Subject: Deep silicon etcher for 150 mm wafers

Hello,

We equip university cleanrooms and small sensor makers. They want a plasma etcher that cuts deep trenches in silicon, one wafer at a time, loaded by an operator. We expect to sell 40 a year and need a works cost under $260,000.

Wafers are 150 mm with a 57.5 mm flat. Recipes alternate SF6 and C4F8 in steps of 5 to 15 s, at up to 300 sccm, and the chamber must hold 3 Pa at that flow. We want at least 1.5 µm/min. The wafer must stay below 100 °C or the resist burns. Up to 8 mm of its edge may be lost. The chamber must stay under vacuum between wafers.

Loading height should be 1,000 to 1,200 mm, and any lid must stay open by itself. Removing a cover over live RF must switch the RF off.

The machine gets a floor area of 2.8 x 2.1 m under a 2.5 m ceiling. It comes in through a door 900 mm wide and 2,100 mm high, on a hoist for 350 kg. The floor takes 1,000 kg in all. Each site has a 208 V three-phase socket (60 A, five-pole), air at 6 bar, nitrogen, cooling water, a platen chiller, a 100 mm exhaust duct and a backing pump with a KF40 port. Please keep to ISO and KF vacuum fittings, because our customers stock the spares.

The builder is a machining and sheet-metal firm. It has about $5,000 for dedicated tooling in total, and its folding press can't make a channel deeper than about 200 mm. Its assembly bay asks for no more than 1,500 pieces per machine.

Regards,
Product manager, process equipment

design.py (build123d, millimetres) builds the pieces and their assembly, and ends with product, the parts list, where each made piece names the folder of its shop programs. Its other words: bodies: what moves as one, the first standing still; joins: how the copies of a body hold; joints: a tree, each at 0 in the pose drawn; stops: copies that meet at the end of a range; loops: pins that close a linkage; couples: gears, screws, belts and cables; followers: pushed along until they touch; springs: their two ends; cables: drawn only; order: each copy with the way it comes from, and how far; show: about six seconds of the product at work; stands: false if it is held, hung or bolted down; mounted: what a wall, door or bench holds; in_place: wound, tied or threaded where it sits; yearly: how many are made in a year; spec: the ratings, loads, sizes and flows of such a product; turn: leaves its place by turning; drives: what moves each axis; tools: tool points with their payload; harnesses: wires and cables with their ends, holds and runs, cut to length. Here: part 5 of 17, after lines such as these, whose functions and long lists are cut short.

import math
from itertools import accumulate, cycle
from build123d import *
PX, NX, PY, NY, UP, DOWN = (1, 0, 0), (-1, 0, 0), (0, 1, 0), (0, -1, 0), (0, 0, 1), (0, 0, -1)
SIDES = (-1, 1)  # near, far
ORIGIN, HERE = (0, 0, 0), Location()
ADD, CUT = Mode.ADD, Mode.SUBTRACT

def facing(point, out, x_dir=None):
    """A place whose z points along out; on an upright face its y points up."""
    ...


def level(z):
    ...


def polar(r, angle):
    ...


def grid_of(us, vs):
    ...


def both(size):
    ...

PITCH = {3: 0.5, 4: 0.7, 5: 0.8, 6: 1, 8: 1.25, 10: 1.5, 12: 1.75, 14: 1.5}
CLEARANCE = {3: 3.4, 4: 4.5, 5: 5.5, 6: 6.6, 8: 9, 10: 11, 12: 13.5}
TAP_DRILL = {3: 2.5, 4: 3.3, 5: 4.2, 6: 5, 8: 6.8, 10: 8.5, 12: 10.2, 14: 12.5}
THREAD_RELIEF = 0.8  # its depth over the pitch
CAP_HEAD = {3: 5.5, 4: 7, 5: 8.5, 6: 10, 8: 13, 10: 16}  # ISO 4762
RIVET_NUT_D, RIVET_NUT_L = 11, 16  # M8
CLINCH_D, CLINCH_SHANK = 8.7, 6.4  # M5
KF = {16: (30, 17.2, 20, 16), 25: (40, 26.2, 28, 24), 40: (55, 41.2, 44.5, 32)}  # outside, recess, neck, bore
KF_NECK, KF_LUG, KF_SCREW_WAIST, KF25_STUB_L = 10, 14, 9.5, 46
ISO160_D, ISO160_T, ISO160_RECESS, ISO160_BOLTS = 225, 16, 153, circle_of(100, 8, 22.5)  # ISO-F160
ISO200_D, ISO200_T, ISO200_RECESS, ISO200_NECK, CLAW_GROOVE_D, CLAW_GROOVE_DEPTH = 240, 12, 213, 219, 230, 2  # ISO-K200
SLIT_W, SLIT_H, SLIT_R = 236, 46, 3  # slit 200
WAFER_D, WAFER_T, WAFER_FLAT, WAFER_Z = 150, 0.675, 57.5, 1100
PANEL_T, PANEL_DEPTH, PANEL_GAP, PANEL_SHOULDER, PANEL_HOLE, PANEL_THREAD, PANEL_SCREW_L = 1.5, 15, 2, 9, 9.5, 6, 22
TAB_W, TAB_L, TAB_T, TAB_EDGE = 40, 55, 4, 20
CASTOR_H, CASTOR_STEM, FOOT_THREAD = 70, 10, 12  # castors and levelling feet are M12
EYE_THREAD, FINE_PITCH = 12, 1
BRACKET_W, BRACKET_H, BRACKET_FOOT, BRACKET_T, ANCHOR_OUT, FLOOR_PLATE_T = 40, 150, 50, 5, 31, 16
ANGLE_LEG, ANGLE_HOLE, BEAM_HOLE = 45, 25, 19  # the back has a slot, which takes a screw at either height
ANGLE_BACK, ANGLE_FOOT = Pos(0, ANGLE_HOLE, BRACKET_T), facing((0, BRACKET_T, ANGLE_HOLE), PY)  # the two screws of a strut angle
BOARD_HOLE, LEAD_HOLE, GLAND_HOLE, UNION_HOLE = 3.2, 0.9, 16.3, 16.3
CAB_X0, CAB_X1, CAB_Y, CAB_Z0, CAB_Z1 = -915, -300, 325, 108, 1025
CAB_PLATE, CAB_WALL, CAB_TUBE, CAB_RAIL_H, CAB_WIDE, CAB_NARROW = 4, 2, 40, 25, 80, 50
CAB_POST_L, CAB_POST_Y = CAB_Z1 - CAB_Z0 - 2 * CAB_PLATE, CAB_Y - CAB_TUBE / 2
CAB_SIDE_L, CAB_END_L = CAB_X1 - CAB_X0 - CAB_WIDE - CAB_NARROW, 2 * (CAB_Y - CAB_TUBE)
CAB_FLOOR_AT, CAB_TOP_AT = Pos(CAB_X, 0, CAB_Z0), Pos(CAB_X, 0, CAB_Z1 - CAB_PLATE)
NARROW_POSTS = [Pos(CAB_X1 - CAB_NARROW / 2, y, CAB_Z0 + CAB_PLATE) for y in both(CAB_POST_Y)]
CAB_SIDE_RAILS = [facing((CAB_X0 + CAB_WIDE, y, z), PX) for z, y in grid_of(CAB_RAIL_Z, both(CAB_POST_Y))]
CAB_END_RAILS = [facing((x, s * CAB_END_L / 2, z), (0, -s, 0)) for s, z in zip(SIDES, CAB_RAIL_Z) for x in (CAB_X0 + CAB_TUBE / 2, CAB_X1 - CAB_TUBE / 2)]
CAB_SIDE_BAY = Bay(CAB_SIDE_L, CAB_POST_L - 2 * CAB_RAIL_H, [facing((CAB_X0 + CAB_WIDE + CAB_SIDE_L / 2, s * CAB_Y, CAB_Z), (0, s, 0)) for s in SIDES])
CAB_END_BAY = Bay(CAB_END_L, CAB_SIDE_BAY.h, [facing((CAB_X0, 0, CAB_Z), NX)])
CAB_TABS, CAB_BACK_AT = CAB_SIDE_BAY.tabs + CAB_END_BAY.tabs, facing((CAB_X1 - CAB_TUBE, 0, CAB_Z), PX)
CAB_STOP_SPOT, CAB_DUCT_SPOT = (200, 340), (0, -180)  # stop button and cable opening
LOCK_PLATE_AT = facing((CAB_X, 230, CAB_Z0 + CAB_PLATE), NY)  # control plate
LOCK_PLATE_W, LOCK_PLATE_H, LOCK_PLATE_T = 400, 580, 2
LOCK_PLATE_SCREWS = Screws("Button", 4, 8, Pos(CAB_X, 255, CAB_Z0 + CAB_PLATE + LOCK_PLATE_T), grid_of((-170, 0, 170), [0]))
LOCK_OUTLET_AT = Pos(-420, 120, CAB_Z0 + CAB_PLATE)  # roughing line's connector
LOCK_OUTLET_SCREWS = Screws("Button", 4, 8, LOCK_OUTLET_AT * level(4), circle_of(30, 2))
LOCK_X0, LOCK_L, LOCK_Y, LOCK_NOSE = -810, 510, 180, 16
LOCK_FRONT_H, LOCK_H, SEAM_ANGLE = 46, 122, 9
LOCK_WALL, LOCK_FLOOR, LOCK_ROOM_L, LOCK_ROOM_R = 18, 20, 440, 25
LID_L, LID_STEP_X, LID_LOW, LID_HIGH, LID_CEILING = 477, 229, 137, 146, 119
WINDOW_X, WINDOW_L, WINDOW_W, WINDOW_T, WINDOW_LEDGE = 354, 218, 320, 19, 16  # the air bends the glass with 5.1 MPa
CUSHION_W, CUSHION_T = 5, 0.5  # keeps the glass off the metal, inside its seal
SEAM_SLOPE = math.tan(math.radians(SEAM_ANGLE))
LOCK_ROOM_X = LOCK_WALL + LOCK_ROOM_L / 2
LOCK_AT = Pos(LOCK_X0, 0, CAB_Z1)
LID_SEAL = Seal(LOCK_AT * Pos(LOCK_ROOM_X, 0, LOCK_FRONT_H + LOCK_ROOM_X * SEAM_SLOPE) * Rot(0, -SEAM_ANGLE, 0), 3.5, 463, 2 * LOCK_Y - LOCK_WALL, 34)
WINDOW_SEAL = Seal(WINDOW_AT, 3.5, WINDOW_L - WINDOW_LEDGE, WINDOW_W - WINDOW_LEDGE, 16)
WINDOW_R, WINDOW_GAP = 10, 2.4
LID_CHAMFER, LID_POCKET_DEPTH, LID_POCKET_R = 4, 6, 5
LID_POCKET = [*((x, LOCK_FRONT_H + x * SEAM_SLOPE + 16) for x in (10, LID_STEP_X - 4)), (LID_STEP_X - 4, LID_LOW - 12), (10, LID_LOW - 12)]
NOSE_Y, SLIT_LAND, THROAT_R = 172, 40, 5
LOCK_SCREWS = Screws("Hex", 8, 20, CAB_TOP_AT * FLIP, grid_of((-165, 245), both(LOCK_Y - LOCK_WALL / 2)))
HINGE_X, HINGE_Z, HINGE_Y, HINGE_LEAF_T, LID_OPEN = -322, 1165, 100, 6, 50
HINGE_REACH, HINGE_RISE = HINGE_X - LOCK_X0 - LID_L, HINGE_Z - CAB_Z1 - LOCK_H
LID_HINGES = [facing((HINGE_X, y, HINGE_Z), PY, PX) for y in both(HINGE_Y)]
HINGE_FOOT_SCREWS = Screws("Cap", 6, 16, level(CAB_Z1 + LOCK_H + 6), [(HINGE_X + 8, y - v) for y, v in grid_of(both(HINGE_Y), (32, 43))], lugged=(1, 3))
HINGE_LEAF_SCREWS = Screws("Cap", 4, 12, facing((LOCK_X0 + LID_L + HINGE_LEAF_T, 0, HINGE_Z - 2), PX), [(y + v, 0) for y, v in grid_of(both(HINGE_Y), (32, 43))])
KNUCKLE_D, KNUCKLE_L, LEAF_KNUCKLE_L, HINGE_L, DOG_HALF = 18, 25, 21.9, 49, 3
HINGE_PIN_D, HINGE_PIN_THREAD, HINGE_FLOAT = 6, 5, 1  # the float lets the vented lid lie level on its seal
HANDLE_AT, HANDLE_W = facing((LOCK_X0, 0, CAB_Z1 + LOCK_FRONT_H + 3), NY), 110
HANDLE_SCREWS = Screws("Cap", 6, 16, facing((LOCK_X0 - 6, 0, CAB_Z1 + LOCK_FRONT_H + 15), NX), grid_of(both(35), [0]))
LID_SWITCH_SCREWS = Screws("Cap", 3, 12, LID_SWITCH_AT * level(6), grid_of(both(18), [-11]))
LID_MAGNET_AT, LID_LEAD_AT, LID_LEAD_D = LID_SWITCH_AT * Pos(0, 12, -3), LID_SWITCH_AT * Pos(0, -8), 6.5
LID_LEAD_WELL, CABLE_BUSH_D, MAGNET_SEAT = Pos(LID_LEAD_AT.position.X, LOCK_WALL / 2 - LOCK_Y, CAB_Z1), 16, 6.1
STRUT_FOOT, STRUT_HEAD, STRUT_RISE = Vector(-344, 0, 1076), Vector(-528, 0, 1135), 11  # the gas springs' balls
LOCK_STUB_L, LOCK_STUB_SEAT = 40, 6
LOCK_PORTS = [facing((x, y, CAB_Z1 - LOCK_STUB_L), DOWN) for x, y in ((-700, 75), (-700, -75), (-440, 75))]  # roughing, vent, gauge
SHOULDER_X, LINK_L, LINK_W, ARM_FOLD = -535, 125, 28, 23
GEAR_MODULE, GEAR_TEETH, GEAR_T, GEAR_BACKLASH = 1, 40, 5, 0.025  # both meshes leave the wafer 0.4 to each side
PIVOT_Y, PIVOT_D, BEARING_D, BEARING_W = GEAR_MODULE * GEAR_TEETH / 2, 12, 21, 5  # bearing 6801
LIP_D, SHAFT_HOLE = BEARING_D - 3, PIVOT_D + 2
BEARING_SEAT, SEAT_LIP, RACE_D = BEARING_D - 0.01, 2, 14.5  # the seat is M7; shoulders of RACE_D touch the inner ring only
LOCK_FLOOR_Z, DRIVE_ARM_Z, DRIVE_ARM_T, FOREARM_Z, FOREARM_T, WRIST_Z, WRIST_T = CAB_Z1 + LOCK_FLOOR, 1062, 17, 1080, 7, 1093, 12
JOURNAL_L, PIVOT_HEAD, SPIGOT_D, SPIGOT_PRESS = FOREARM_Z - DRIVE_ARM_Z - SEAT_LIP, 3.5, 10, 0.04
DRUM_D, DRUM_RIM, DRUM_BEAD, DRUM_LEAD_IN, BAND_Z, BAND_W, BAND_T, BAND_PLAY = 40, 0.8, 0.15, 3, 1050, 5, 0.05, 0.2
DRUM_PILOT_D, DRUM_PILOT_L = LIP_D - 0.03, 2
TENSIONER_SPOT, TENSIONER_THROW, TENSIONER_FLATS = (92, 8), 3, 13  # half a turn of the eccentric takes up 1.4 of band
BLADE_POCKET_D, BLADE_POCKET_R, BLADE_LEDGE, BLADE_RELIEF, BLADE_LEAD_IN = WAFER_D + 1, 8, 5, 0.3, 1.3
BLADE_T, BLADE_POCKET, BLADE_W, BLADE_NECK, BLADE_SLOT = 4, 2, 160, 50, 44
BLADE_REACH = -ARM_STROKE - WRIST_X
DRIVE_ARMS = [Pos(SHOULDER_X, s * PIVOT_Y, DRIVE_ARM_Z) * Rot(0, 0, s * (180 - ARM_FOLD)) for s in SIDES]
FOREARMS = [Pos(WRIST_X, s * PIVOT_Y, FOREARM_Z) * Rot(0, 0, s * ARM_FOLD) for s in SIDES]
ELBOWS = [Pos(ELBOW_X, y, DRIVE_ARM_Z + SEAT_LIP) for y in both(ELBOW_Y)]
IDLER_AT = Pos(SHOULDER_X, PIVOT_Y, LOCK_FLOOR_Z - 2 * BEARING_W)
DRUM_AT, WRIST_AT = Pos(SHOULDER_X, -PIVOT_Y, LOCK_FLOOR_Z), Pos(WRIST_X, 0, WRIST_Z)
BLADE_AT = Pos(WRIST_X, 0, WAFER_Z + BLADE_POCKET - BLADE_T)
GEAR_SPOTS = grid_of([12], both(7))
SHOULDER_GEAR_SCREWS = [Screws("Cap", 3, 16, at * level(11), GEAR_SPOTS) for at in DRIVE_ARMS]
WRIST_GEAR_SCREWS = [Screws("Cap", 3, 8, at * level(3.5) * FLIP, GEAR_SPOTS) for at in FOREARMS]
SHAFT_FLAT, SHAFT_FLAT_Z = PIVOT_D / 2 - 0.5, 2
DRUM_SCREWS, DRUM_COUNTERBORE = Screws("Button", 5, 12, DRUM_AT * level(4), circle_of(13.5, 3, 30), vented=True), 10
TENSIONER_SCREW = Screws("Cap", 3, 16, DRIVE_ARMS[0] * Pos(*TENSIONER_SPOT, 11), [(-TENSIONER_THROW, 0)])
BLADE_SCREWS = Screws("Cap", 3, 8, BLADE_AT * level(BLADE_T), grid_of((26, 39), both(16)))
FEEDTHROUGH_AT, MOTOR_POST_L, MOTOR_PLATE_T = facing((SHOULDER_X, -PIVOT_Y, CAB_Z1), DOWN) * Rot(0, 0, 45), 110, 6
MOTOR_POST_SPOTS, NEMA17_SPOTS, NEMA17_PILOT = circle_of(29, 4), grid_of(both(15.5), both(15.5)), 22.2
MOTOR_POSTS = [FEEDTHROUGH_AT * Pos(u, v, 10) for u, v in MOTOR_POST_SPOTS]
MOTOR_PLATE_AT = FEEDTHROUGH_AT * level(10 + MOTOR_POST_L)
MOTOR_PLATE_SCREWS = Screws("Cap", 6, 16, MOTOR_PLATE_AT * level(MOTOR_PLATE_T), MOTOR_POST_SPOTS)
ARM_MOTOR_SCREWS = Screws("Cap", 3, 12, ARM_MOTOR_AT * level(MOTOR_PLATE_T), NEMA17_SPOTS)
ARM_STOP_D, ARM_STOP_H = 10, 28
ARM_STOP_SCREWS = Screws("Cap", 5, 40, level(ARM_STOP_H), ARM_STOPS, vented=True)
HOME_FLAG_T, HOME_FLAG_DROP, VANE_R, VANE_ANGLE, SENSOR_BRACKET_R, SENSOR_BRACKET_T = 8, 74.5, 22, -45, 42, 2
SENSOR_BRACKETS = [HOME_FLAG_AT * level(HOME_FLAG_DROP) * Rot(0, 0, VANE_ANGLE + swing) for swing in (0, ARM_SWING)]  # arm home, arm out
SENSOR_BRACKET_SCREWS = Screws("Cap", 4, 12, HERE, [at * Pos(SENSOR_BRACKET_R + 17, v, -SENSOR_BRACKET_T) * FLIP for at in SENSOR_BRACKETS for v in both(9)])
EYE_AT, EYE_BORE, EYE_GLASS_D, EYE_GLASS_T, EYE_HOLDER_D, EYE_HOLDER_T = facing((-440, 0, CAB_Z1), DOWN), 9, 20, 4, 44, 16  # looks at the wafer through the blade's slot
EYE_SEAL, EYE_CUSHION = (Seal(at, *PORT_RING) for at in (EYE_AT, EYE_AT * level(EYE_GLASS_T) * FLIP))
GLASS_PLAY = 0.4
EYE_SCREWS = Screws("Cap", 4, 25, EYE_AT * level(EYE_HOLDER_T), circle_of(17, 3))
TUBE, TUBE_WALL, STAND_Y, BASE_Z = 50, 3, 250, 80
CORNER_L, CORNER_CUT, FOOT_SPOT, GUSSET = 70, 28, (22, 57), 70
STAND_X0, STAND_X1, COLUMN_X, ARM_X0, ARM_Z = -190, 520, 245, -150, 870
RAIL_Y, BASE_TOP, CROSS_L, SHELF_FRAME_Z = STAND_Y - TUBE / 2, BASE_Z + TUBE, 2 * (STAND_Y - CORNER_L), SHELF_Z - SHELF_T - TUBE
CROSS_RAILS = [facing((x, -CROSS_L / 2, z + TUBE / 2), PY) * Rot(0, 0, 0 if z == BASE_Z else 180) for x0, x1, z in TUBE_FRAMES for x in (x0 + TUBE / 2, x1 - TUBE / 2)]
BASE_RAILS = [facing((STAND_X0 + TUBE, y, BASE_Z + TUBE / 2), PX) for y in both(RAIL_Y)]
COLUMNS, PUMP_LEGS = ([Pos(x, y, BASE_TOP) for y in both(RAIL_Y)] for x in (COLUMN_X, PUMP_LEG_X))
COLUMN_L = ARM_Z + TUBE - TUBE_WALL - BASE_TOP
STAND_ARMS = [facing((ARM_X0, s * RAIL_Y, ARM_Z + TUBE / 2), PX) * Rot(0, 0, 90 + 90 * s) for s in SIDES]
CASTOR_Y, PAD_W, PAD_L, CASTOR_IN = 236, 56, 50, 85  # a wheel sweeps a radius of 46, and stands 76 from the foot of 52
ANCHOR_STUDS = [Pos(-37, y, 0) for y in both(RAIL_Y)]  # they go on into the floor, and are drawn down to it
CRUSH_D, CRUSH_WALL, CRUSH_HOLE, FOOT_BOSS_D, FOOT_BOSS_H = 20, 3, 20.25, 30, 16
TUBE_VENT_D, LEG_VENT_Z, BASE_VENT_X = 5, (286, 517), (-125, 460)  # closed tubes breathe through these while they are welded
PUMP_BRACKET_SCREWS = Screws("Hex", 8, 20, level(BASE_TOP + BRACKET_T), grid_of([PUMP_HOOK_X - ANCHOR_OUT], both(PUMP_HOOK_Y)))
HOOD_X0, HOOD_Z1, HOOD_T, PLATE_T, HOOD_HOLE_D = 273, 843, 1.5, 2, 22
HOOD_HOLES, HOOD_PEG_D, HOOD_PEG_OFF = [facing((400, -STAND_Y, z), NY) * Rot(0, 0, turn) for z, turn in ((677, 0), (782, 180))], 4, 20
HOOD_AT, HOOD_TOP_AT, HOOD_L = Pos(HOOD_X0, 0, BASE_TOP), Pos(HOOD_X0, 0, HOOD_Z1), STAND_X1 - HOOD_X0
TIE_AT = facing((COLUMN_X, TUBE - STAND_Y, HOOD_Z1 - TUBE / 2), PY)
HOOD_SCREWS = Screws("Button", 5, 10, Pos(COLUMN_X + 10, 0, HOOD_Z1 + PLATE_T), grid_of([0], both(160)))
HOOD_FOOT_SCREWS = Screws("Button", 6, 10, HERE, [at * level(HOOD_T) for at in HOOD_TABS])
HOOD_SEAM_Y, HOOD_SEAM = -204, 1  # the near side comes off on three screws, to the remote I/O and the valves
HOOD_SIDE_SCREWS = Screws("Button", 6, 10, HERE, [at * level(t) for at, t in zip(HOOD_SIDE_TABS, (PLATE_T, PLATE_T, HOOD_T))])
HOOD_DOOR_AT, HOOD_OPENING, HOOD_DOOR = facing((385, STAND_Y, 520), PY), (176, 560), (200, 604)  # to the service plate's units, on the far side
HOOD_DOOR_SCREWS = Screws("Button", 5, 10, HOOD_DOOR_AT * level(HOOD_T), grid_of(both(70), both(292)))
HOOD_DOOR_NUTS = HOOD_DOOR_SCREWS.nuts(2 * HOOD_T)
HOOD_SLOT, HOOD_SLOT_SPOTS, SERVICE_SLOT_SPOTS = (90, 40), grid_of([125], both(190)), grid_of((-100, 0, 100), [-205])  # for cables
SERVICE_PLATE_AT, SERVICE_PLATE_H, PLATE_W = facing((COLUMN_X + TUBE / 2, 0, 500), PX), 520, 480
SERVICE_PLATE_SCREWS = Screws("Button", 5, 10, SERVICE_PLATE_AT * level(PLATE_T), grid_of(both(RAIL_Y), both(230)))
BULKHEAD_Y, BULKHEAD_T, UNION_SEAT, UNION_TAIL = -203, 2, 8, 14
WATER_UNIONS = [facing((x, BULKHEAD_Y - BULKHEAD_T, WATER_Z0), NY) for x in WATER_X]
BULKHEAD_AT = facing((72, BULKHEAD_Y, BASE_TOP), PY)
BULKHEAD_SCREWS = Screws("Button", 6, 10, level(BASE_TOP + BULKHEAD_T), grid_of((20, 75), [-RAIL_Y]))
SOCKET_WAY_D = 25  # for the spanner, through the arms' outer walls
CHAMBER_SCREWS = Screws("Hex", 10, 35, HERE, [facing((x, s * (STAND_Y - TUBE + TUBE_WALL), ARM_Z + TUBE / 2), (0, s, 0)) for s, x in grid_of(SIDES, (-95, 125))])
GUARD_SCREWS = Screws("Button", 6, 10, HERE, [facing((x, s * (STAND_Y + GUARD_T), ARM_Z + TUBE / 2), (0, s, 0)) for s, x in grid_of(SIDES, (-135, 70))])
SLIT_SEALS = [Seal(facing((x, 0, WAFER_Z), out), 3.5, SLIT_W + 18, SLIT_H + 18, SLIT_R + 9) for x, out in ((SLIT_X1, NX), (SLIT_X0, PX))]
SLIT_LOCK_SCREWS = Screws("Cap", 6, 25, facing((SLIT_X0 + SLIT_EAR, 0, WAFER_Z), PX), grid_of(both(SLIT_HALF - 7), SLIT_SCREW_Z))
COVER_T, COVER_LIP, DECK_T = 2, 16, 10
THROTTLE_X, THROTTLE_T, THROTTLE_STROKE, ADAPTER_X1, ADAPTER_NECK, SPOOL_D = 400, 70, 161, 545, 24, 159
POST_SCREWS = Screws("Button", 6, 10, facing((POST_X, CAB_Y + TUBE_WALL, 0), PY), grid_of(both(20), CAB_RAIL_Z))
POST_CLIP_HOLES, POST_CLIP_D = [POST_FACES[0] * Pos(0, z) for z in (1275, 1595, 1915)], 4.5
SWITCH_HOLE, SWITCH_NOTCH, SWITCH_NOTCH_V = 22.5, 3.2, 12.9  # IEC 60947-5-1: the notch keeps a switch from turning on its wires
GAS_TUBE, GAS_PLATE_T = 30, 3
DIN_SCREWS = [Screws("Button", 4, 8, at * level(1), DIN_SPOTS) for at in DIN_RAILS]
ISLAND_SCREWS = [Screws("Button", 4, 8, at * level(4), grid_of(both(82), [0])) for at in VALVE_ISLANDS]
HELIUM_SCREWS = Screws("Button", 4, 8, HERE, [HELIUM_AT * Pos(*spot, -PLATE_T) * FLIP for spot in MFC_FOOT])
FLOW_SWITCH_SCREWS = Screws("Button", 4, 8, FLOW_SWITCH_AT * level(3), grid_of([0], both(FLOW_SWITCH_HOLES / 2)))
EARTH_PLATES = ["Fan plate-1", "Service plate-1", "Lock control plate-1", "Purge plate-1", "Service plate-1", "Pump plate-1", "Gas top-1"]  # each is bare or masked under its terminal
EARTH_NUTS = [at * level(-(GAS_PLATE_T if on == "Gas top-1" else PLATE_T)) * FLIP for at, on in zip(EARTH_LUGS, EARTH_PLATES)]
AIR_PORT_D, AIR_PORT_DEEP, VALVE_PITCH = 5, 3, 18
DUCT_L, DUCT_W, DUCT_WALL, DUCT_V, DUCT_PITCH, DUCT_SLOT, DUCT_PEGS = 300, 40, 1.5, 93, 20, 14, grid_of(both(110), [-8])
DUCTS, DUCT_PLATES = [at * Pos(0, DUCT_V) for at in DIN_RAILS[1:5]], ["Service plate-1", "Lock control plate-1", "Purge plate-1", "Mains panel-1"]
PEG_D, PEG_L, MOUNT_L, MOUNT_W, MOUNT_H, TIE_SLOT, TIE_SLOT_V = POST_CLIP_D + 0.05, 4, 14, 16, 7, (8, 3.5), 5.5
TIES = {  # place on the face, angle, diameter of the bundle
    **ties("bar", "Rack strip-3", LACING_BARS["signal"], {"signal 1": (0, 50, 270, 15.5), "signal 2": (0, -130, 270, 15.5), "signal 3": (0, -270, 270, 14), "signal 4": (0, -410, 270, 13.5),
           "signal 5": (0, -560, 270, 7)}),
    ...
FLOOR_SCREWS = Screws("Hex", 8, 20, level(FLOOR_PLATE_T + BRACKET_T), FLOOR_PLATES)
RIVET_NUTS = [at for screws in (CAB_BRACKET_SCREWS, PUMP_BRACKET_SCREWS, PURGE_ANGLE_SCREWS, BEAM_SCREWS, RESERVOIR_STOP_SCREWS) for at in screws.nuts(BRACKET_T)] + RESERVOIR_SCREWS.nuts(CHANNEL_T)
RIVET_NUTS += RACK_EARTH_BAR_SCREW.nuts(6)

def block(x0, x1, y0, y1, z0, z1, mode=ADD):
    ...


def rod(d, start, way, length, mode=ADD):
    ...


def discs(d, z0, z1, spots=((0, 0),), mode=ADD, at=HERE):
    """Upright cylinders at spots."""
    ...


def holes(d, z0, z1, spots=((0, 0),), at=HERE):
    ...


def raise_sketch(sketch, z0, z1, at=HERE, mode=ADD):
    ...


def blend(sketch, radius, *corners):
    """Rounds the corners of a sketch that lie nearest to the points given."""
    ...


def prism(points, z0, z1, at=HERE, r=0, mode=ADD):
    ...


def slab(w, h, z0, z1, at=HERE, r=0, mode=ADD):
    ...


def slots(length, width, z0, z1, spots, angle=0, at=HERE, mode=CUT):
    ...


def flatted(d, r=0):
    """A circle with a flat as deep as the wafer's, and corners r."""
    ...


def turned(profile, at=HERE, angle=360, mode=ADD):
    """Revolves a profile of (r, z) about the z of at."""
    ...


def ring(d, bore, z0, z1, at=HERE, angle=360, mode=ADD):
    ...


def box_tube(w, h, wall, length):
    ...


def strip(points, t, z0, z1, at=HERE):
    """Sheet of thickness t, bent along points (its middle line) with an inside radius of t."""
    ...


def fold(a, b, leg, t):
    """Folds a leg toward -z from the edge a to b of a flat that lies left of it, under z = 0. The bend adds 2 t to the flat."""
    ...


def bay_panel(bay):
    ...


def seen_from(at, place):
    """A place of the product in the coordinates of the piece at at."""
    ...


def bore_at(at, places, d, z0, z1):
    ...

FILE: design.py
def clear(at, *patterns, sunk=0):
    """Clearance holes for screws in the piece at at; sunk: how deep their heads lie."""
    for screws in patterns:
        bore_at(at, screws.places, PANEL_HOLE if screws.head == "Panel" else CLEARANCE[screws.d], -screws.length, 0)
        if sunk:
            bore_at(at, screws.places, CAP_HEAD[screws.d] + 1, 0, sunk)


def tap(at, *patterns, past=0):
    """Tapped through holes, which reach two pitches or more past the screws' tips."""
    for screws in patterns:
        bore_at(at, screws.places, screws.d, -screws.length - (past or 2 * PITCH[screws.d]), 1)


def blind_thread(at, places, d, depth):
    """Tapped holes that end in the metal, with their core drilled two pitches further."""
    bore_at(at, places, d, -depth, 0)
    bore_at(at, places, TAP_DRILL[d], -depth - 2 * PITCH[d], 0)


def tap_blind(at, *patterns):
    for screws in patterns:
        blind_thread(at, screws.places, screws.d, screws.length + 2 * PITCH[screws.d])


def thread_stud(d, length, at):
    """A male thread from a shoulder at at, with its relief and its chamfer."""
    r, pitch = d / 2, PITCH[d]
    root = r - THREAD_RELIEF * pitch
    turned([(0, 0), (root, 0), (root, 2 * pitch), (r, 2 * pitch), (r, length - r + root), (root, length), (0, length)], at)


def groove(at, *seals):
    for seal in seals:
        with BuildSketch() as band:
            for grow, mode in ((seal.width, ADD), (-seal.width, CUT)):
                if seal.h:
                    RectangleRounded(seal.w + grow, seal.h + grow, seal.r + grow / 2, mode=mode)
                elif seal.flat:
                    add(flatted(seal.w + grow, seal.r + grow / 2), mode=mode)
                else:
                    Circle((seal.w + grow) / 2, mode=mode)
        raise_sketch(band.sketch, -seal.depth, 0, seen_from(at, seal.at), CUT)


def glass_seat(d, t, cushion):
    """A recess for a round window, and behind it one for the O-ring that presses on it."""
    holes(d + GLASS_PLAY, 0, t + GLASS_PLAY)
    holes(cushion.w + cushion.width, 0, t + cushion.depth)


def sockets(*all_of_them):
    """A shroud for each, with the room that its plug enters and the carrier of its contacts."""
    for socket in all_of_them:
        if socket.h:
            slab(socket.w, socket.h, -1, socket.proud, socket.at)
            slab(socket.w - 2, socket.h - 2, -2, socket.proud, socket.at, mode=CUT)
            slab(socket.w / 2, 1.5, -2, socket.proud - 1, socket.at)
        else:
            discs(socket.w, -1, socket.proud, at=socket.at)
            holes(socket.w - 2, 1, socket.proud, at=socket.at)
            discs(socket.w - 5, 1, socket.proud - 1, at=socket.at)


def screw_clamps(clamps):
    for u, v, deep, d in clamps.values():
        rod(d, (u, v, deep), (0, -v, 0), 4, CUT)


def switch_hole(at, t):
    holes(SWITCH_HOLE, -t, 0, at=at)
    slab(SWITCH_NOTCH, SWITCH_NOTCH_V, -t, 0, at * Pos(0, SWITCH_NOTCH_V / 2), mode=CUT)


def switch_key():
    block(*both(SWITCH_NOTCH / 2 - 0.05), 0, SWITCH_NOTCH_V - 0.2, -PANEL_T, 0)


def air_ports(places):
    bore_at(HERE, places, AIR_PORT_D, -AIR_PORT_DEEP, 0)

def wiring_holes(at, copy):
    """Tie slots, and holes for tie mounts, duct pegs and earth nuts, in the copy that lies at at."""
    for tie in TIES.values():
        if tie.on == copy and tie.how == "slots":
            slots(*TIE_SLOT, -PEG_L, 0, grid_of([0], both(TIE_SLOT_V)), at=seen_from(at, tie.at))
        if tie.on == copy and tie.how == "mount":
            bore_at(at, [tie.at], POST_CLIP_D, -DECK_T, 0)
    for duct, on in zip(DUCTS, DUCT_PLATES):
        if on == copy:
            bore_at(at, [duct * Pos(*spot) for spot in DUCT_PEGS], POST_CLIP_D, -PEG_L, 0)
    for nut, on in zip(EARTH_NUTS, EARTH_PLATES):
        if on == copy:
            bore_at(at, [nut], CLINCH_SHANK, -GAS_PLATE_T, 0)


def kf_flange(size, at=HERE):
    """A KF flange whose face lies at at and looks along its z, with its neck behind."""
    outside, recess, neck, bore = (d / 2 for d in KF[size])
    back = 3 + (outside - neck) * math.tan(math.radians(15))
    turned([(bore, -KF_NECK), (neck, -KF_NECK), (neck, -back), (outside, -3), (outside, 0), (recess, 0), (recess, -2.5), (bore, -2.5)], at)


def kf_stub(size, length, at=HERE):
    kf_flange(size, at)
    ring(*KF[size][2:], -length, -KF_NECK, at)


def iso_k200_flange(at):
    """ISO-K200, with the claws' groove in its back."""
    ring(ISO200_D, ISO200_RECESS, -ISO200_T, 0, at)
    ring(CLAW_GROOVE_D + 5, CLAW_GROOVE_D - 5, -ISO200_T, CLAW_GROOVE_DEPTH - ISO200_T, at, mode=CUT)


def cut_corners(x0, x1, half, front, rear):
    """An outline from x0 to x1, half to each side, with its corners cut at 45 degrees."""
    near = [(x0, front - half), (x0 + front, -half), (x1 - rear, -half), (x1, rear - half)]
    return near + [(x, -y) for x, y in reversed(near)]


def mirrored(near):
    """An outline from its half on the near side."""
    return near + [(x, -y) for x, y in reversed(near)]


SIDE_VIEW, END_VIEW = facing(ORIGIN, NY), facing(ORIGIN, PX)  # sketch planes: (x, z) and (y, z)


# ======== Lock cabinet


def make_cabinet_floor():
    with BuildPart() as floor:
        slab(CAB_X1 - CAB_X0, 2 * CAB_Y, 0, CAB_PLATE, r=CAB_WALL)
        bore_at(CAB_FLOOR_AT, [LOCK_OUTLET_AT], 44, -CAB_PLATE, 0)
        tap(CAB_FLOOR_AT, LOCK_PLATE_SCREWS, LOCK_OUTLET_SCREWS)
    return floor.part


def make_cabinet_top():
    with BuildPart() as top:
        slab(CAB_X1 - CAB_X0, 2 * CAB_Y, 0, CAB_PLATE, r=CAB_WALL)
        slab(350, 240, 0, CAB_PLATE, Pos(38, 0), 20, CUT)  # for the lock's drive and ports
        bore_at(CAB_TOP_AT, [LID_LEAD_WELL], CABLE_BUSH_D, -CAB_PLATE, 0)
        clear(CAB_TOP_AT, LOCK_SCREWS)
        wiring_holes(CAB_TOP_AT, "Cabinet top-1")
    return top.part


def make_wide_post():
    with BuildPart() as post:
        box_tube(CAB_WIDE, CAB_TUBE, CAB_WALL, CAB_POST_L)
    return post.part


def make_narrow_post():
    with BuildPart() as post:
        box_tube(CAB_NARROW, CAB_TUBE, TUBE_WALL, CAB_POST_L)
        bore_at(NARROW_POSTS[0], RIVET_NUTS, RIVET_NUT_D, 0, TUBE_WALL)
    return post.part


def make_cabinet_side_rail():
    with BuildPart() as rail:
        box_tube(CAB_TUBE, CAB_RAIL_H, TUBE_WALL, CAB_SIDE_L)
        tap(CAB_SIDE_RAILS[1], POST_SCREWS)
    return rail.part


def make_cabinet_end_rail():
    with BuildPart() as rail:
        box_tube(CAB_TUBE, CAB_RAIL_H, TUBE_WALL, CAB_END_L)
        bore_at(CAB_END_RAILS[0], RIVET_NUTS, RIVET_NUT_D, 0, TUBE_WALL)
    return rail.part


def make_castor_spacer():
    with BuildPart() as spacer:
        ring(50, FOOT_THREAD, 0, CAB_Z0 - CASTOR_H)
    return spacer.part


def make_panel_tab():
    with BuildPart() as tab:
        block(-TAB_W / 2, TAB_W / 2, TAB_EDGE - TAB_L, TAB_EDGE, -TAB_T, 0)
        holes(PANEL_THREAD, -TAB_T, 0)
    return tab.part


def make_cabinet_side_panel():
    with BuildPart() as panel:
        bay_panel(CAB_SIDE_BAY)
    return panel.part


def make_cabinet_front_panel():
    with BuildPart() as panel:
        bay_panel(CAB_END_BAY)
        switch_hole(Pos(*CAB_STOP_SPOT), PANEL_T)
    return panel.part


def make_cabinet_back_panel():
    with BuildPart() as panel:  # welded behind the rails, where the process module bars the way
        slab(CAB_END_L - 2 * PANEL_GAP, CAB_POST_L - CAB_RAIL_H, -PANEL_T, 0, r=2)
        slab(400, 380, -PANEL_T, 0, Pos(*CAB_DUCT_SPOT), 25, CUT)
        wiring_holes(CAB_BACK_AT, "Cabinet back panel-1")
    return panel.part


def make_lock_control_plate():
    half, t = LOCK_PLATE_W / 2, LOCK_PLATE_T
    with BuildPart() as plate:
        block(-half, half, 2 * t, LOCK_PLATE_H, -t, 0)
        fold((-half, 2 * t), (half, 2 * t), 45, t)  # foot
        fold((half, 10), (half, LOCK_PLATE_H), 20, t)
        fold((-half, LOCK_PLATE_H), (-half, 10), 20, t)
        clear(LOCK_PLATE_AT, LOCK_PLATE_SCREWS)
        tap(LOCK_PLATE_AT, DIN_SCREWS[2], ISLAND_SCREWS[1])
        wiring_holes(LOCK_PLATE_AT, "Lock control plate-1")
    return plate.part


def make_floor_bracket():
    middle = BRACKET_T / 2
    with BuildPart() as bracket:
        strip([(middle, BRACKET_H), (middle, FLOOR_PLATE_T + middle), (BRACKET_FOOT, FLOOR_PLATE_T + middle)], BRACKET_T, *both(BRACKET_W / 2), facing(ORIGIN, NX, UP))
        slots(40, CLEARANCE[8], 0, BRACKET_T, [(0, 115)], 90)
        rod(CLEARANCE[FLOOR_SCREWS.d], (0, FLOOR_PLATE_T, ANCHOR_OUT), PY, BRACKET_T, CUT)
    return bracket.part


def make_floor_plate():
    with BuildPart() as plate:  # fixed to the floor
        slab(BRACKET_W - 2, BRACKET_W, 0, FLOOR_PLATE_T, r=2)
        holes(FLOOR_SCREWS.d, 0, FLOOR_PLATE_T)
    return plate.part


def make_strut_angle():
    middle = BRACKET_T / 2
    with BuildPart() as angle:
        strip([(middle, ANGLE_LEG), (middle, middle), (ANGLE_LEG, middle)], BRACKET_T, *both(BRACKET_W / 2), facing(ORIGIN, NX, UP))
        slots(ANGLE_HOLE - BEAM_HOLE + CLEARANCE[8], CLEARANCE[8], 0, BRACKET_T, [(0, (ANGLE_HOLE + BEAM_HOLE) / 2)], 90)
        holes(CLEARANCE[8], -BRACKET_T, 0, at=ANGLE_FOOT)
    return angle.part


# ======== Load lock


def lock_room(z0, z1):
    slab(LOCK_ROOM_L, 2 * (LOCK_Y - LOCK_WALL), z0, z1, Pos(LOCK_ROOM_X, 0), LOCK_ROOM_R, CUT)


def ball_stud_holes(ball):
    blind_thread(LOCK_AT, [facing(ball + Vector(0, s * LOCK_Y, 0), (0, s, 0)) for s in SIDES], 6, 12)


def make_lock_body():
    with BuildPart() as body:
        prism([(0, 0), (LOCK_L, 0), (LOCK_L, LOCK_H), ((LOCK_H - LOCK_FRONT_H) / SEAM_SLOPE, LOCK_H), (0, LOCK_FRONT_H)], *both(LOCK_Y), SIDE_VIEW)
        block(LOCK_L, LOCK_L + LOCK_NOSE, *both(NOSE_Y), 0, LOCK_H)  # takes the slit valve
        lock_room(LOCK_FLOOR, LOCK_H)
        for x, r in ((LOCK_ROOM_L, THROAT_R), (LOCK_L + LOCK_NOSE - SLIT_LAND, SLIT_R)):  # slit 200
            slab(SLIT_W, SLIT_H, x, LOCK_L + LOCK_NOSE, level(WAFER_Z - CAB_Z1) * END_VIEW, r, CUT)
        groove(LOCK_AT, LID_SEAL, SLIT_SEALS[1], EYE_SEAL)
        bore_at(LOCK_AT, [FEEDTHROUGH_AT], LIP_D, -LOCK_FLOOR, 0)  # H7, bored with the idler's seat: it centres feedthrough and fixed drum, and sets the gears' distance
        blind_thread(LOCK_AT, MOTOR_POSTS, MOTOR_PLATE_SCREWS.d, 22)
        bore_at(LOCK_AT, [EYE_AT], EYE_BORE, -LOCK_FLOOR, 0)
        bore_at(LOCK_AT, [LID_LEAD_AT], LID_LEAD_D - 1, -LOCK_WALL / 2, 0)  # the lid switch's lead runs down inside the wall
        bore_at(LOCK_AT, [LID_LEAD_WELL], LID_LEAD_D, 0, 70)
        bore_at(LOCK_AT, [IDLER_AT], BEARING_SEAT, 0, 2 * BEARING_W)
        bore_at(LOCK_AT, [IDLER_AT], LIP_D, -1, 0)
        bore_at(LOCK_AT, LOCK_PORTS, KF[25][3], -LOCK_STUB_L - LOCK_FLOOR, 0)
        bore_at(LOCK_AT, LOCK_PORTS, KF[25][2], -LOCK_STUB_L - LOCK_STUB_SEAT, 0)
        ball_stud_holes(STRUT_FOOT)
        tap_blind(LOCK_AT, LOCK_SCREWS, HINGE_FOOT_SCREWS, LID_SWITCH_SCREWS, DRUM_SCREWS, SLIT_LOCK_SCREWS, ARM_STOP_SCREWS, SENSOR_BRACKET_SCREWS, EYE_SCREWS)
    return body.part


def make_lock_lid():
    seam = lambda x: LOCK_FRONT_H + x * SEAM_SLOPE
    with BuildPart() as lid:
        prism([(0, seam(0)), (LID_L, seam(LID_L)), (LID_L, LID_HIGH), (LID_STEP_X + LID_HIGH - LID_LOW, LID_HIGH), (LID_STEP_X, LID_LOW), (0, LID_LOW)], *both(LOCK_Y), SIDE_VIEW)
        for s in SIDES:
            prism(LID_POCKET, s * LOCK_Y - LID_POCKET_DEPTH, s * LOCK_Y + LID_POCKET_DEPTH, SIDE_VIEW, LID_POCKET_R, CUT)
            prism([(s * LOCK_Y, LID_LOW - LID_CHAMFER), (s * LOCK_Y, LID_LOW), (s * (LOCK_Y - LID_CHAMFER), LID_LOW)], 0, LID_STEP_X, END_VIEW, mode=CUT)
        lock_room(0, LID_CEILING)
        slab(WINDOW_L, WINDOW_W, LID_HIGH - WINDOW_T - CUSHION_T, LID_HIGH, Pos(WINDOW_X, 0), WINDOW_R, CUT)
        slab(WINDOW_L - 2 * WINDOW_LEDGE, WINDOW_W - 2 * WINDOW_LEDGE, LID_CEILING, LID_HIGH, Pos(WINDOW_X, 0), WINDOW_R, CUT)
        groove(LOCK_AT, WINDOW_SEAL)
        ball_stud_holes(STRUT_HEAD)
        bore_at(LOCK_AT, [LID_MAGNET_AT], MAGNET_SEAT, 0, 3)
        tap_blind(LOCK_AT, HINGE_LEAF_SCREWS, HANDLE_SCREWS)
    return lid.part


def make_lid_window():
    with BuildPart() as window:
        slab(WINDOW_L - 2 * WINDOW_GAP, WINDOW_W - 2 * WINDOW_GAP, 0, WINDOW_T, r=WINDOW_R - WINDOW_GAP)
    return window.part


def make_window_cushion():
    with BuildPart() as cushion:
        for grow, mode in ((CUSHION_W, ADD), (0, CUT)):
            slab(WINDOW_L - 2 * (WINDOW_LEDGE - grow), WINDOW_W - 2 * (WINDOW_LEDGE - grow), -CUSHION_T, 0, r=WINDOW_R + grow, mode=mode)
    return cushion.part


def make_lid_handle():
    corners, hollow = [(0, 0), (0, 26), (-16, 48), (-16, 92), (-28, 112), (-35, 108), (-25, 90), (-25, 44), (-6, 22), (-6, 0)], (2, 6, 8)
    with BuildPart() as handle:
        with BuildSketch() as section:
            Polygon(*corners, align=None)
            blend(section, 9, *(corners[k] for k in hollow))
            blend(section, 2, *(corner for k, corner in enumerate(corners) if k not in hollow))
        extrude(amount=HANDLE_W / 2, both=True)
        clear(HANDLE_AT, HANDLE_SCREWS)
    return handle.part


def stop_dog(d, start, span):
    """One of the two dogs between a hinge's knuckles that end its swing."""
    ring(d, 7, *both(DOG_HALF), Rot(0, 0, start), span)


def make_lid_hinge_foot():
    r, sole = KNUCKLE_D / 2, HINGE_RISE - 6
    with BuildPart() as foot:
        with BuildSketch() as section:
            Circle(r)
            Polygon((-7, 0), (r, 0), (r, sole), (16, sole), (16, HINGE_RISE), (-7, HINGE_RISE), align=None)
            blend(section, 5.5, (r, sole), (-7, 6))
        raise_sketch(section.sketch, -KNUCKLE_L, -DOG_HALF)
        block(-7, 16, sole, HINGE_RISE, -HINGE_L, -KNUCKLE_L)
        holes(HINGE_PIN_THREAD, -KNUCKLE_L, -DOG_HALF)
        stop_dog(KNUCKLE_D - 0.4, 0, 155)
        clear(LID_HINGES[0], HINGE_FOOT_SCREWS)
    return foot.part


def make_lid_hinge_leaf():
    r = KNUCKLE_D / 2
    with BuildPart() as leaf:
        with BuildSketch() as section:
            Circle(r)
            Polygon((-HINGE_REACH, -6), (0, -6), (0, r), (-HINGE_REACH, r), align=None)
            blend(section, 5.5, (-7, -6))
        raise_sketch(section.sketch, DOG_HALF, HINGE_L)
        block(HINGE_LEAF_T - HINGE_REACH, r, -r, r, LEAF_KNUCKLE_L, HINGE_L, CUT)
        slots(HINGE_PIN_D + HINGE_FLOAT, HINGE_PIN_D, DOG_HALF, LEAF_KNUCKLE_L, [(0, HINGE_FLOAT / 2)], 90)
        stop_dog(KNUCKLE_D - 0.4, 160, 200 - LID_OPEN)
        clear(LID_HINGES[0], HINGE_LEAF_SCREWS)
    return leaf.part


# ======== Transfer arm


def bearing_seat(z0, z1, thick, spots):
    holes(BEARING_SEAT, z0, z1, spots)
    holes(LIP_D, 0, thick, spots)


def make_drive_arm():
    with BuildPart() as arm:
        slots(LINK_L + LINK_W, LINK_W, 0, DRIVE_ARM_T, [(LINK_L / 2, 0)], mode=ADD)
        holes(PIVOT_D, 0, DRIVE_ARM_T)
        bearing_seat(SEAT_LIP, DRIVE_ARM_T, DRIVE_ARM_T, [(LINK_L, 0)])
        clear(DRIVE_ARMS[0], SHOULDER_GEAR_SCREWS[0], TENSIONER_SCREW, sunk=DRIVE_ARM_T)
        rod(4, (0, 0, DRIVE_ARM_T / 2), NX, LINK_W, CUT)  # M4 set screw
    return arm.part


def make_forearm():
    with BuildPart() as arm:
        slots(LINK_L + LINK_W, LINK_W, 0, FOREARM_T, [(LINK_L / 2, 0)], mode=ADD)
        holes(SPIGOT_D, 0, FOREARM_T, [(0, 0), (LINK_L, 0)])  # the pins are pressed in
        clear(FOREARMS[0], WRIST_GEAR_SCREWS[0], sunk=FOREARM_T)
    return arm.part


def make_arm_gear():
    pitch_r = GEAR_MODULE * GEAR_TEETH / 2
    base_r, root_r, tip_r, step = polar(pitch_r, 20)[0], pitch_r - 1.25 * GEAR_MODULE, pitch_r + GEAR_MODULE, 360 / GEAR_TEETH
    involute = lambda r: math.degrees(math.tan(roll := math.acos(min(base_r / r, 1))) - roll)
    half = lambda r: step / 4 - math.degrees(GEAR_BACKLASH / 2 / pitch_r) + involute(pitch_r) - involute(r)
    with BuildPart() as gear:
        with BuildSketch():
            with BuildLine():
                for k in range(GEAR_TEETH):
                    middle = (k + 0.25) * step  # a quarter pitch off the screws, so that two like gears mesh
                    rising, falling = ([polar(r, middle + s * half(r)) for r in (root_r, pitch_r, tip_r)] for s in SIDES)
                    ThreePointArc(*rising)
                    RadiusArc(rising[2], falling[2], -tip_r)
                    ThreePointArc(*falling)
                    RadiusArc(falling[0], polar(root_r, middle + step - half(root_r)), -root_r)
            make_face()
        extrude(amount=GEAR_T)
        holes(PIVOT_D, 0, GEAR_T)
        holes(3, 0, GEAR_T, GEAR_SPOTS)  # M3
    return gear.part


def make_pivot_pin():
    with BuildPart() as pin:
        discs(PIVOT_D, 0, JOURNAL_L)
        chamfer(pin.edges().sort_by(Axis.Z)[-1], 0.3)
        discs(SPIGOT_D + SPIGOT_PRESS, JOURNAL_L, JOURNAL_L + FOREARM_T)
        chamfer(pin.edges().sort_by(Axis.Z)[-1], 0.5)
        discs(RACE_D, -PIVOT_HEAD, 0)
    return pin.part


def band_track(d, z):
    """The groove between two rims in which the band runs, from z up."""
    ring(d + 2 * DRUM_RIM, d, z - BAND_PLAY, z + BAND_W + BAND_PLAY, mode=CUT)


def make_elbow_drum():
    band = BAND_Z - ELBOWS[0].position.Z
    r, low = DRUM_D / 4, band - BAND_PLAY
    with BuildPart() as drum:
        add(make_pivot_pin())
        turned([(0, band - DRUM_LEAD_IN), (r - 0.5, band - DRUM_LEAD_IN), (r + DRUM_BEAD, low - 0.5), (r + DRUM_BEAD, low), (0, low)])  # stretches the band as the arm is lowered into it
        discs(2 * (r + DRUM_RIM), low, -PIVOT_HEAD)
        band_track(2 * r, band)
    return drum.part


def make_fixed_drum():
    high = BAND_Z + BAND_W + 1.2 - LOCK_FLOOR_Z
    with BuildPart() as drum:
        ring(DRUM_D + 2 * DRUM_RIM, SHAFT_HOLE, 0, high)
        ring(DRUM_PILOT_D, SHAFT_HOLE, -DRUM_PILOT_L, 0)
        band_track(DRUM_D, BAND_Z - LOCK_FLOOR_Z)
        clear(DRUM_AT, DRUM_SCREWS)
        bore_at(DRUM_AT, DRUM_SCREWS.places, DRUM_COUNTERBORE, 0, high)
    return drum.part


def make_band_eccentric():
    high = DRIVE_ARM_Z - BAND_Z
    with BuildPart() as stud:
        discs(PIVOT_D, 0, BEARING_W)  # bearing 6801
        chamfer(stud.edges().sort_by(Axis.Z)[0], 0.3)
        discs(RACE_D, BEARING_W, high)
        for s in SIDES:  # for the spanner that sets it
            slab(RACE_D, 2, BEARING_W + 2, high, Pos(0, s * (TENSIONER_FLATS / 2 + 1)), mode=CUT)
        holes(TENSIONER_SCREW.d, 0, high, [(-TENSIONER_THROW, 0)])  # M3
    return stud.part


def shaft_flat(z0=SHAFT_FLAT_Z, z1=DRIVE_ARM_T):
    block(-PIVOT_D, -SHAFT_FLAT, *both(PIVOT_D), z0, z1, CUT)

def make_idler_shaft():
    with BuildPart() as shaft:
        discs(PIVOT_D, IDLER_AT.position.Z - DRIVE_ARM_Z, DRIVE_ARM_T)
        chamfer(shaft.edges().filter_by(GeomType.CIRCLE), 0.4)
        discs(RACE_D, LOCK_FLOOR_Z - DRIVE_ARM_Z, -GEAR_T)
        shaft_flat()
    return shaft.part


def make_wrist():
    with BuildPart() as wrist:
        slab(62, 2 * PIVOT_Y + 30, 0, WRIST_T, Pos(15, 0), 12)
        block(18, 50, -40, 40, BLADE_AT.position.Z - WRIST_Z, WRIST_T, CUT)  # seat of the blade
        bearing_seat(0, WRIST_T - SEAT_LIP, WRIST_T, grid_of([0], both(PIVOT_Y)))
        tap(WRIST_AT, BLADE_SCREWS)
    return wrist.part


def make_blade():
    at, pocket, relief = Pos(BLADE_REACH, 0), flatted(BLADE_POCKET_D, BLADE_POCKET_R), flatted(WAFER_D - 2 * BLADE_LEDGE, BLADE_POCKET_R)
    with BuildPart() as blade:
        with BuildSketch() as outline:
            Polygon(*mirrored([(18, -BLADE_NECK / 2), (BLADE_REACH - 110, -BLADE_NECK / 2), (BLADE_REACH - 45, -60)]), align=None)
            with Locations(at):
                Circle(BLADE_W / 2)
            blend(outline, 30, *mirrored([(BLADE_REACH - 110, -BLADE_NECK / 2), (BLADE_REACH - 60, -52)]))
            blend(outline, 4, *mirrored([(18, -BLADE_NECK / 2)]))
        extrude(amount=BLADE_T)
        raise_sketch(pocket, BLADE_T - BLADE_POCKET, BLADE_T, at, CUT)  # wafer pocket 150; its flat sets the wafer's
        chamfer(blade.faces().sort_by(Axis.Z)[-1].inner_wires()[0].edges(), BLADE_LEAD_IN)
        raise_sketch(relief, BLADE_T - BLADE_POCKET - BLADE_RELIEF, BLADE_T, at, CUT)  # only the wafer's rim is touched
        slots(160, BLADE_SLOT, 0, BLADE_T, [(BLADE_REACH + 80 - BLADE_SLOT / 2, 0)])  # the lift pins rise here
        clear(BLADE_AT, BLADE_SCREWS)
    return blade.part


def make_motor_plate():
    with BuildPart() as plate:
        ring(72, NEMA17_PILOT, 0, MOTOR_PLATE_T)
        clear(MOTOR_PLATE_AT, MOTOR_PLATE_SCREWS, ARM_MOTOR_SCREWS)
    return plate.part


def make_bearing_spacer():
    with BuildPart() as spacer:
        ring(RACE_D, PIVOT_D + 0.1, 0, BEARING_W)
    return spacer.part


def make_bearing_washer():
    with BuildPart() as washer:
        ring(RACE_D, PIVOT_D + 0.1, 0, FOREARM_Z - DRIVE_ARM_Z - DRIVE_ARM_T)
    return washer.part


def make_arm_stop():
    with BuildPart() as stop:
        ring(ARM_STOP_D, CLEARANCE[5], 0, ARM_STOP_H)
    return stop.part


def make_home_flag():
    with BuildPart() as flag:
        with BuildSketch() as outline:
            with Locations(Rot(0, 0, VANE_ANGLE)):
                Rectangle(VANE_R, 10, align=(Align.MIN, Align.CENTER))
            Circle(VANE_R, mode=Mode.INTERSECT)
            Circle(13)
        raise_sketch(outline.sketch, *both(HOME_FLAG_T / 2))
        holes(PIVOT_D, *both(HOME_FLAG_T / 2))
        rod(4, ORIGIN, NX, VANE_R, CUT)  # M4 set screw
    return flag.part


def make_sensor_bracket():
    t, x = SENSOR_BRACKET_T, SENSOR_BRACKET_R + SENSOR_BRACKET_T / 2
    with BuildPart() as bracket:
        strip([(x, -HOME_FLAG_DROP - 11), (x, -t / 2), (x + 24, -t / 2)], t, -16, 16, SIDE_VIEW)
        rod(8.5, (0, 0, -HOME_FLAG_DROP), PX, x + t, CUT)
        clear(SENSOR_BRACKETS[0], SENSOR_BRACKET_SCREWS)
    return bracket.part


def make_sensor_window():
    with BuildPart() as window:
        discs(EYE_GLASS_D, 0, EYE_GLASS_T)
    return window.part


def make_sensor_holder():
    with BuildPart() as holder:
        discs(EYE_HOLDER_D, 0, EYE_HOLDER_T)
        chamfer(holder.edges().filter_by(GeomType.CIRCLE), 0.5)
        holes(EYE_THREAD, 0, EYE_HOLDER_T)
        glass_seat(EYE_GLASS_D, EYE_GLASS_T, EYE_CUSHION)
        clear(EYE_AT, EYE_SCREWS)
    return holder.part


# ======== Process stand and pump stand


def stand_tube(length):
    box_tube(TUBE, TUBE, TUBE_WALL, length)


def make_corner_block():
    with BuildPart() as corner:
        prism([(CORNER_CUT, 0), (TUBE, 0), (TUBE, CORNER_L), (0, CORNER_L), (0, CORNER_CUT)], *both(TUBE / 2))
        holes(FOOT_THREAD, *both(TUBE / 2), [FOOT_SPOT])  # for a levelling foot or an eye bolt
    return corner.part


def make_base_rail():
    with BuildPart() as rail:
        stand_tube(STAND_X1 - STAND_X0 - 2 * TUBE)
        bore_at(BASE_RAILS[0], ANCHOR_STUDS, CRUSH_HOLE, 0, BASE_TOP)
        tap(BASE_RAILS[0], BULKHEAD_SCREWS)
        rod(TUBE_VENT_D, (0, 0, BASE_VENT_X[0] - STAND_X0 - TUBE), PY, TUBE, CUT)
        rod(TUBE_VENT_D, (0, 0, BASE_VENT_X[1] - STAND_X0 - TUBE), NX, TUBE, CUT)
        wiring_holes(BASE_RAILS[0], "Base rail-1")
    return rail.part


def make_crush_tube():
    with BuildPart() as tube:
        ring(CRUSH_D, CRUSH_D - 2 * CRUSH_WALL, 0, TUBE)
    return tube.part


def make_foot_boss():
    with BuildPart() as boss:
        ring(FOOT_BOSS_D, FOOT_THREAD, 0, FOOT_BOSS_H)
    return boss.part


def make_cross_rail():
    with BuildPart() as rail:
        stand_tube(CROSS_L)
        bore_at(CROSS_RAILS[3], PUMP_BRACKET_SCREWS.nuts(BRACKET_T), RIVET_NUT_D, 0, TUBE_WALL)
    return rail.part


def make_column():
    with BuildPart() as column:
        stand_tube(COLUMN_L)
        tap(COLUMNS[0], SERVICE_PLATE_SCREWS)
    return column.part


def make_tube_cap():
    with BuildPart() as cap:
        slab(TUBE, TUBE, 0, TUBE_WALL, r=TUBE_WALL)
    return cap.part


def make_column_tie():
    with BuildPart() as tie:
        stand_tube(2 * (STAND_Y - TUBE))
        tap(TIE_AT, HOOD_SCREWS)
    return tie.part


def make_stand_arm():
    with BuildPart() as arm:
        stand_tube(COLUMN_X - TUBE / 2 - ARM_X0)
        clear(STAND_ARMS[0], CHAMBER_SCREWS)
        bore_at(STAND_ARMS[0], CHAMBER_SCREWS.places, SOCKET_WAY_D, 0, TUBE)
        tap(STAND_ARMS[0], GUARD_SCREWS)
    return arm.part


def make_gusset():
    with BuildPart() as gusset:
        prism([(0, 0), (GUSSET, 0), (0, GUSSET)], *both(TUBE / 2))
    return gusset.part


def make_castor_pad():
    with BuildPart() as pad:
        slab(PAD_W, PAD_L, 0, BASE_Z - CASTOR_H, Pos(0, STAND_Y - CASTOR_Y - PAD_L / 2), 3)
        holes(FOOT_THREAD, 0, BASE_Z - CASTOR_H)
    return pad.part


def hood_wall(s, end):
    """One side of the hood, and its back as far as y = end."""
    half, back = STAND_Y - HOOD_T / 2, HOOD_L - HOOD_T / 2
    strip([(0, s * half), (back - CORNER_CUT, s * half), (back, s * (half - CORNER_CUT)), (back, end)], HOOD_T, 0, HOOD_Z1 - BASE_TOP)
    prism([(-1, -1), (GUSSET, -1), (-1, GUSSET)], *both(STAND_Y), SIDE_VIEW, mode=CUT)  # clears the gusset


def make_hood_side():
    with BuildPart() as side:
        hood_wall(-1, HOOD_SEAM_Y)
        bore_at(HOOD_AT, HOOD_HOLES, HOOD_HOLE_D, -HOOD_T, 0)
        bore_at(HOOD_AT, [at * Pos(0, HOOD_PEG_OFF) for at in HOOD_HOLES], HOOD_PEG_D, -HOOD_T, 0)
    return side.part


def make_hood():
    with BuildPart() as hood:
        hood_wall(1, HOOD_SEAM_Y + HOOD_SEAM)
        clear(HOOD_AT, HOOD_FOOT_SCREWS, HOOD_SIDE_SCREWS)
        slab(*HOOD_OPENING, -HOOD_T, 0, seen_from(HOOD_AT, HOOD_DOOR_AT), 10, CUT)
        bore_at(HOOD_AT, HOOD_DOOR_NUTS, CLINCH_SHANK, -HOOD_T, 0)
    return hood.part


def make_hood_door():
    with BuildPart() as door:
        slab(*HOOD_DOOR, 0, HOOD_T, r=6)
        clear(HOOD_DOOR_AT, HOOD_DOOR_SCREWS)
    return door.part


def make_hood_top():
    inner = STAND_Y - TUBE - 2
    with BuildPart() as top:
        prism(mirrored([(-35, -inner), (0, -inner), (0, -STAND_Y), (HOOD_L - CORNER_CUT, -STAND_Y), (HOOD_L, CORNER_CUT - STAND_Y)]), 0, PLATE_T)
        slab(THROTTLE_T + 6, ISO160_D + 8, 0, PLATE_T, Pos(THROTTLE_X + THROTTLE_T / 2 - HOOD_X0, 0), 4, CUT)
        slots(*HOOD_SLOT, 0, PLATE_T, HOOD_SLOT_SPOTS)
        clear(HOOD_TOP_AT, HOOD_SCREWS, HOOD_SIDE_SCREWS)
    return top.part


def make_service_plate():
    with BuildPart() as plate:
        slab(PLATE_W, SERVICE_PLATE_H, 0, PLATE_T, r=3)
        slots(*HOOD_SLOT, 0, PLATE_T, SERVICE_SLOT_SPOTS)
        clear(SERVICE_PLATE_AT, SERVICE_PLATE_SCREWS, HELIUM_SCREWS)
        tap(SERVICE_PLATE_AT, DIN_SCREWS[1], ISLAND_SCREWS[0], FLOW_SWITCH_SCREWS)
        wiring_holes(SERVICE_PLATE_AT, "Service plate-1")
    return plate.part


def make_bulkhead_plate():
    with BuildPart() as plate:
        block(-74, 74, 2 * BULKHEAD_T, 95, -BULKHEAD_T, 0)
        fold((-74, 2 * BULKHEAD_T), (74, 2 * BULKHEAD_T), 40, BULKHEAD_T)
        bore_at(BULKHEAD_AT, WATER_UNIONS, UNION_HOLE, -BULKHEAD_T, 0)
        clear(BULKHEAD_AT, BULKHEAD_SCREWS)
    return plate.part
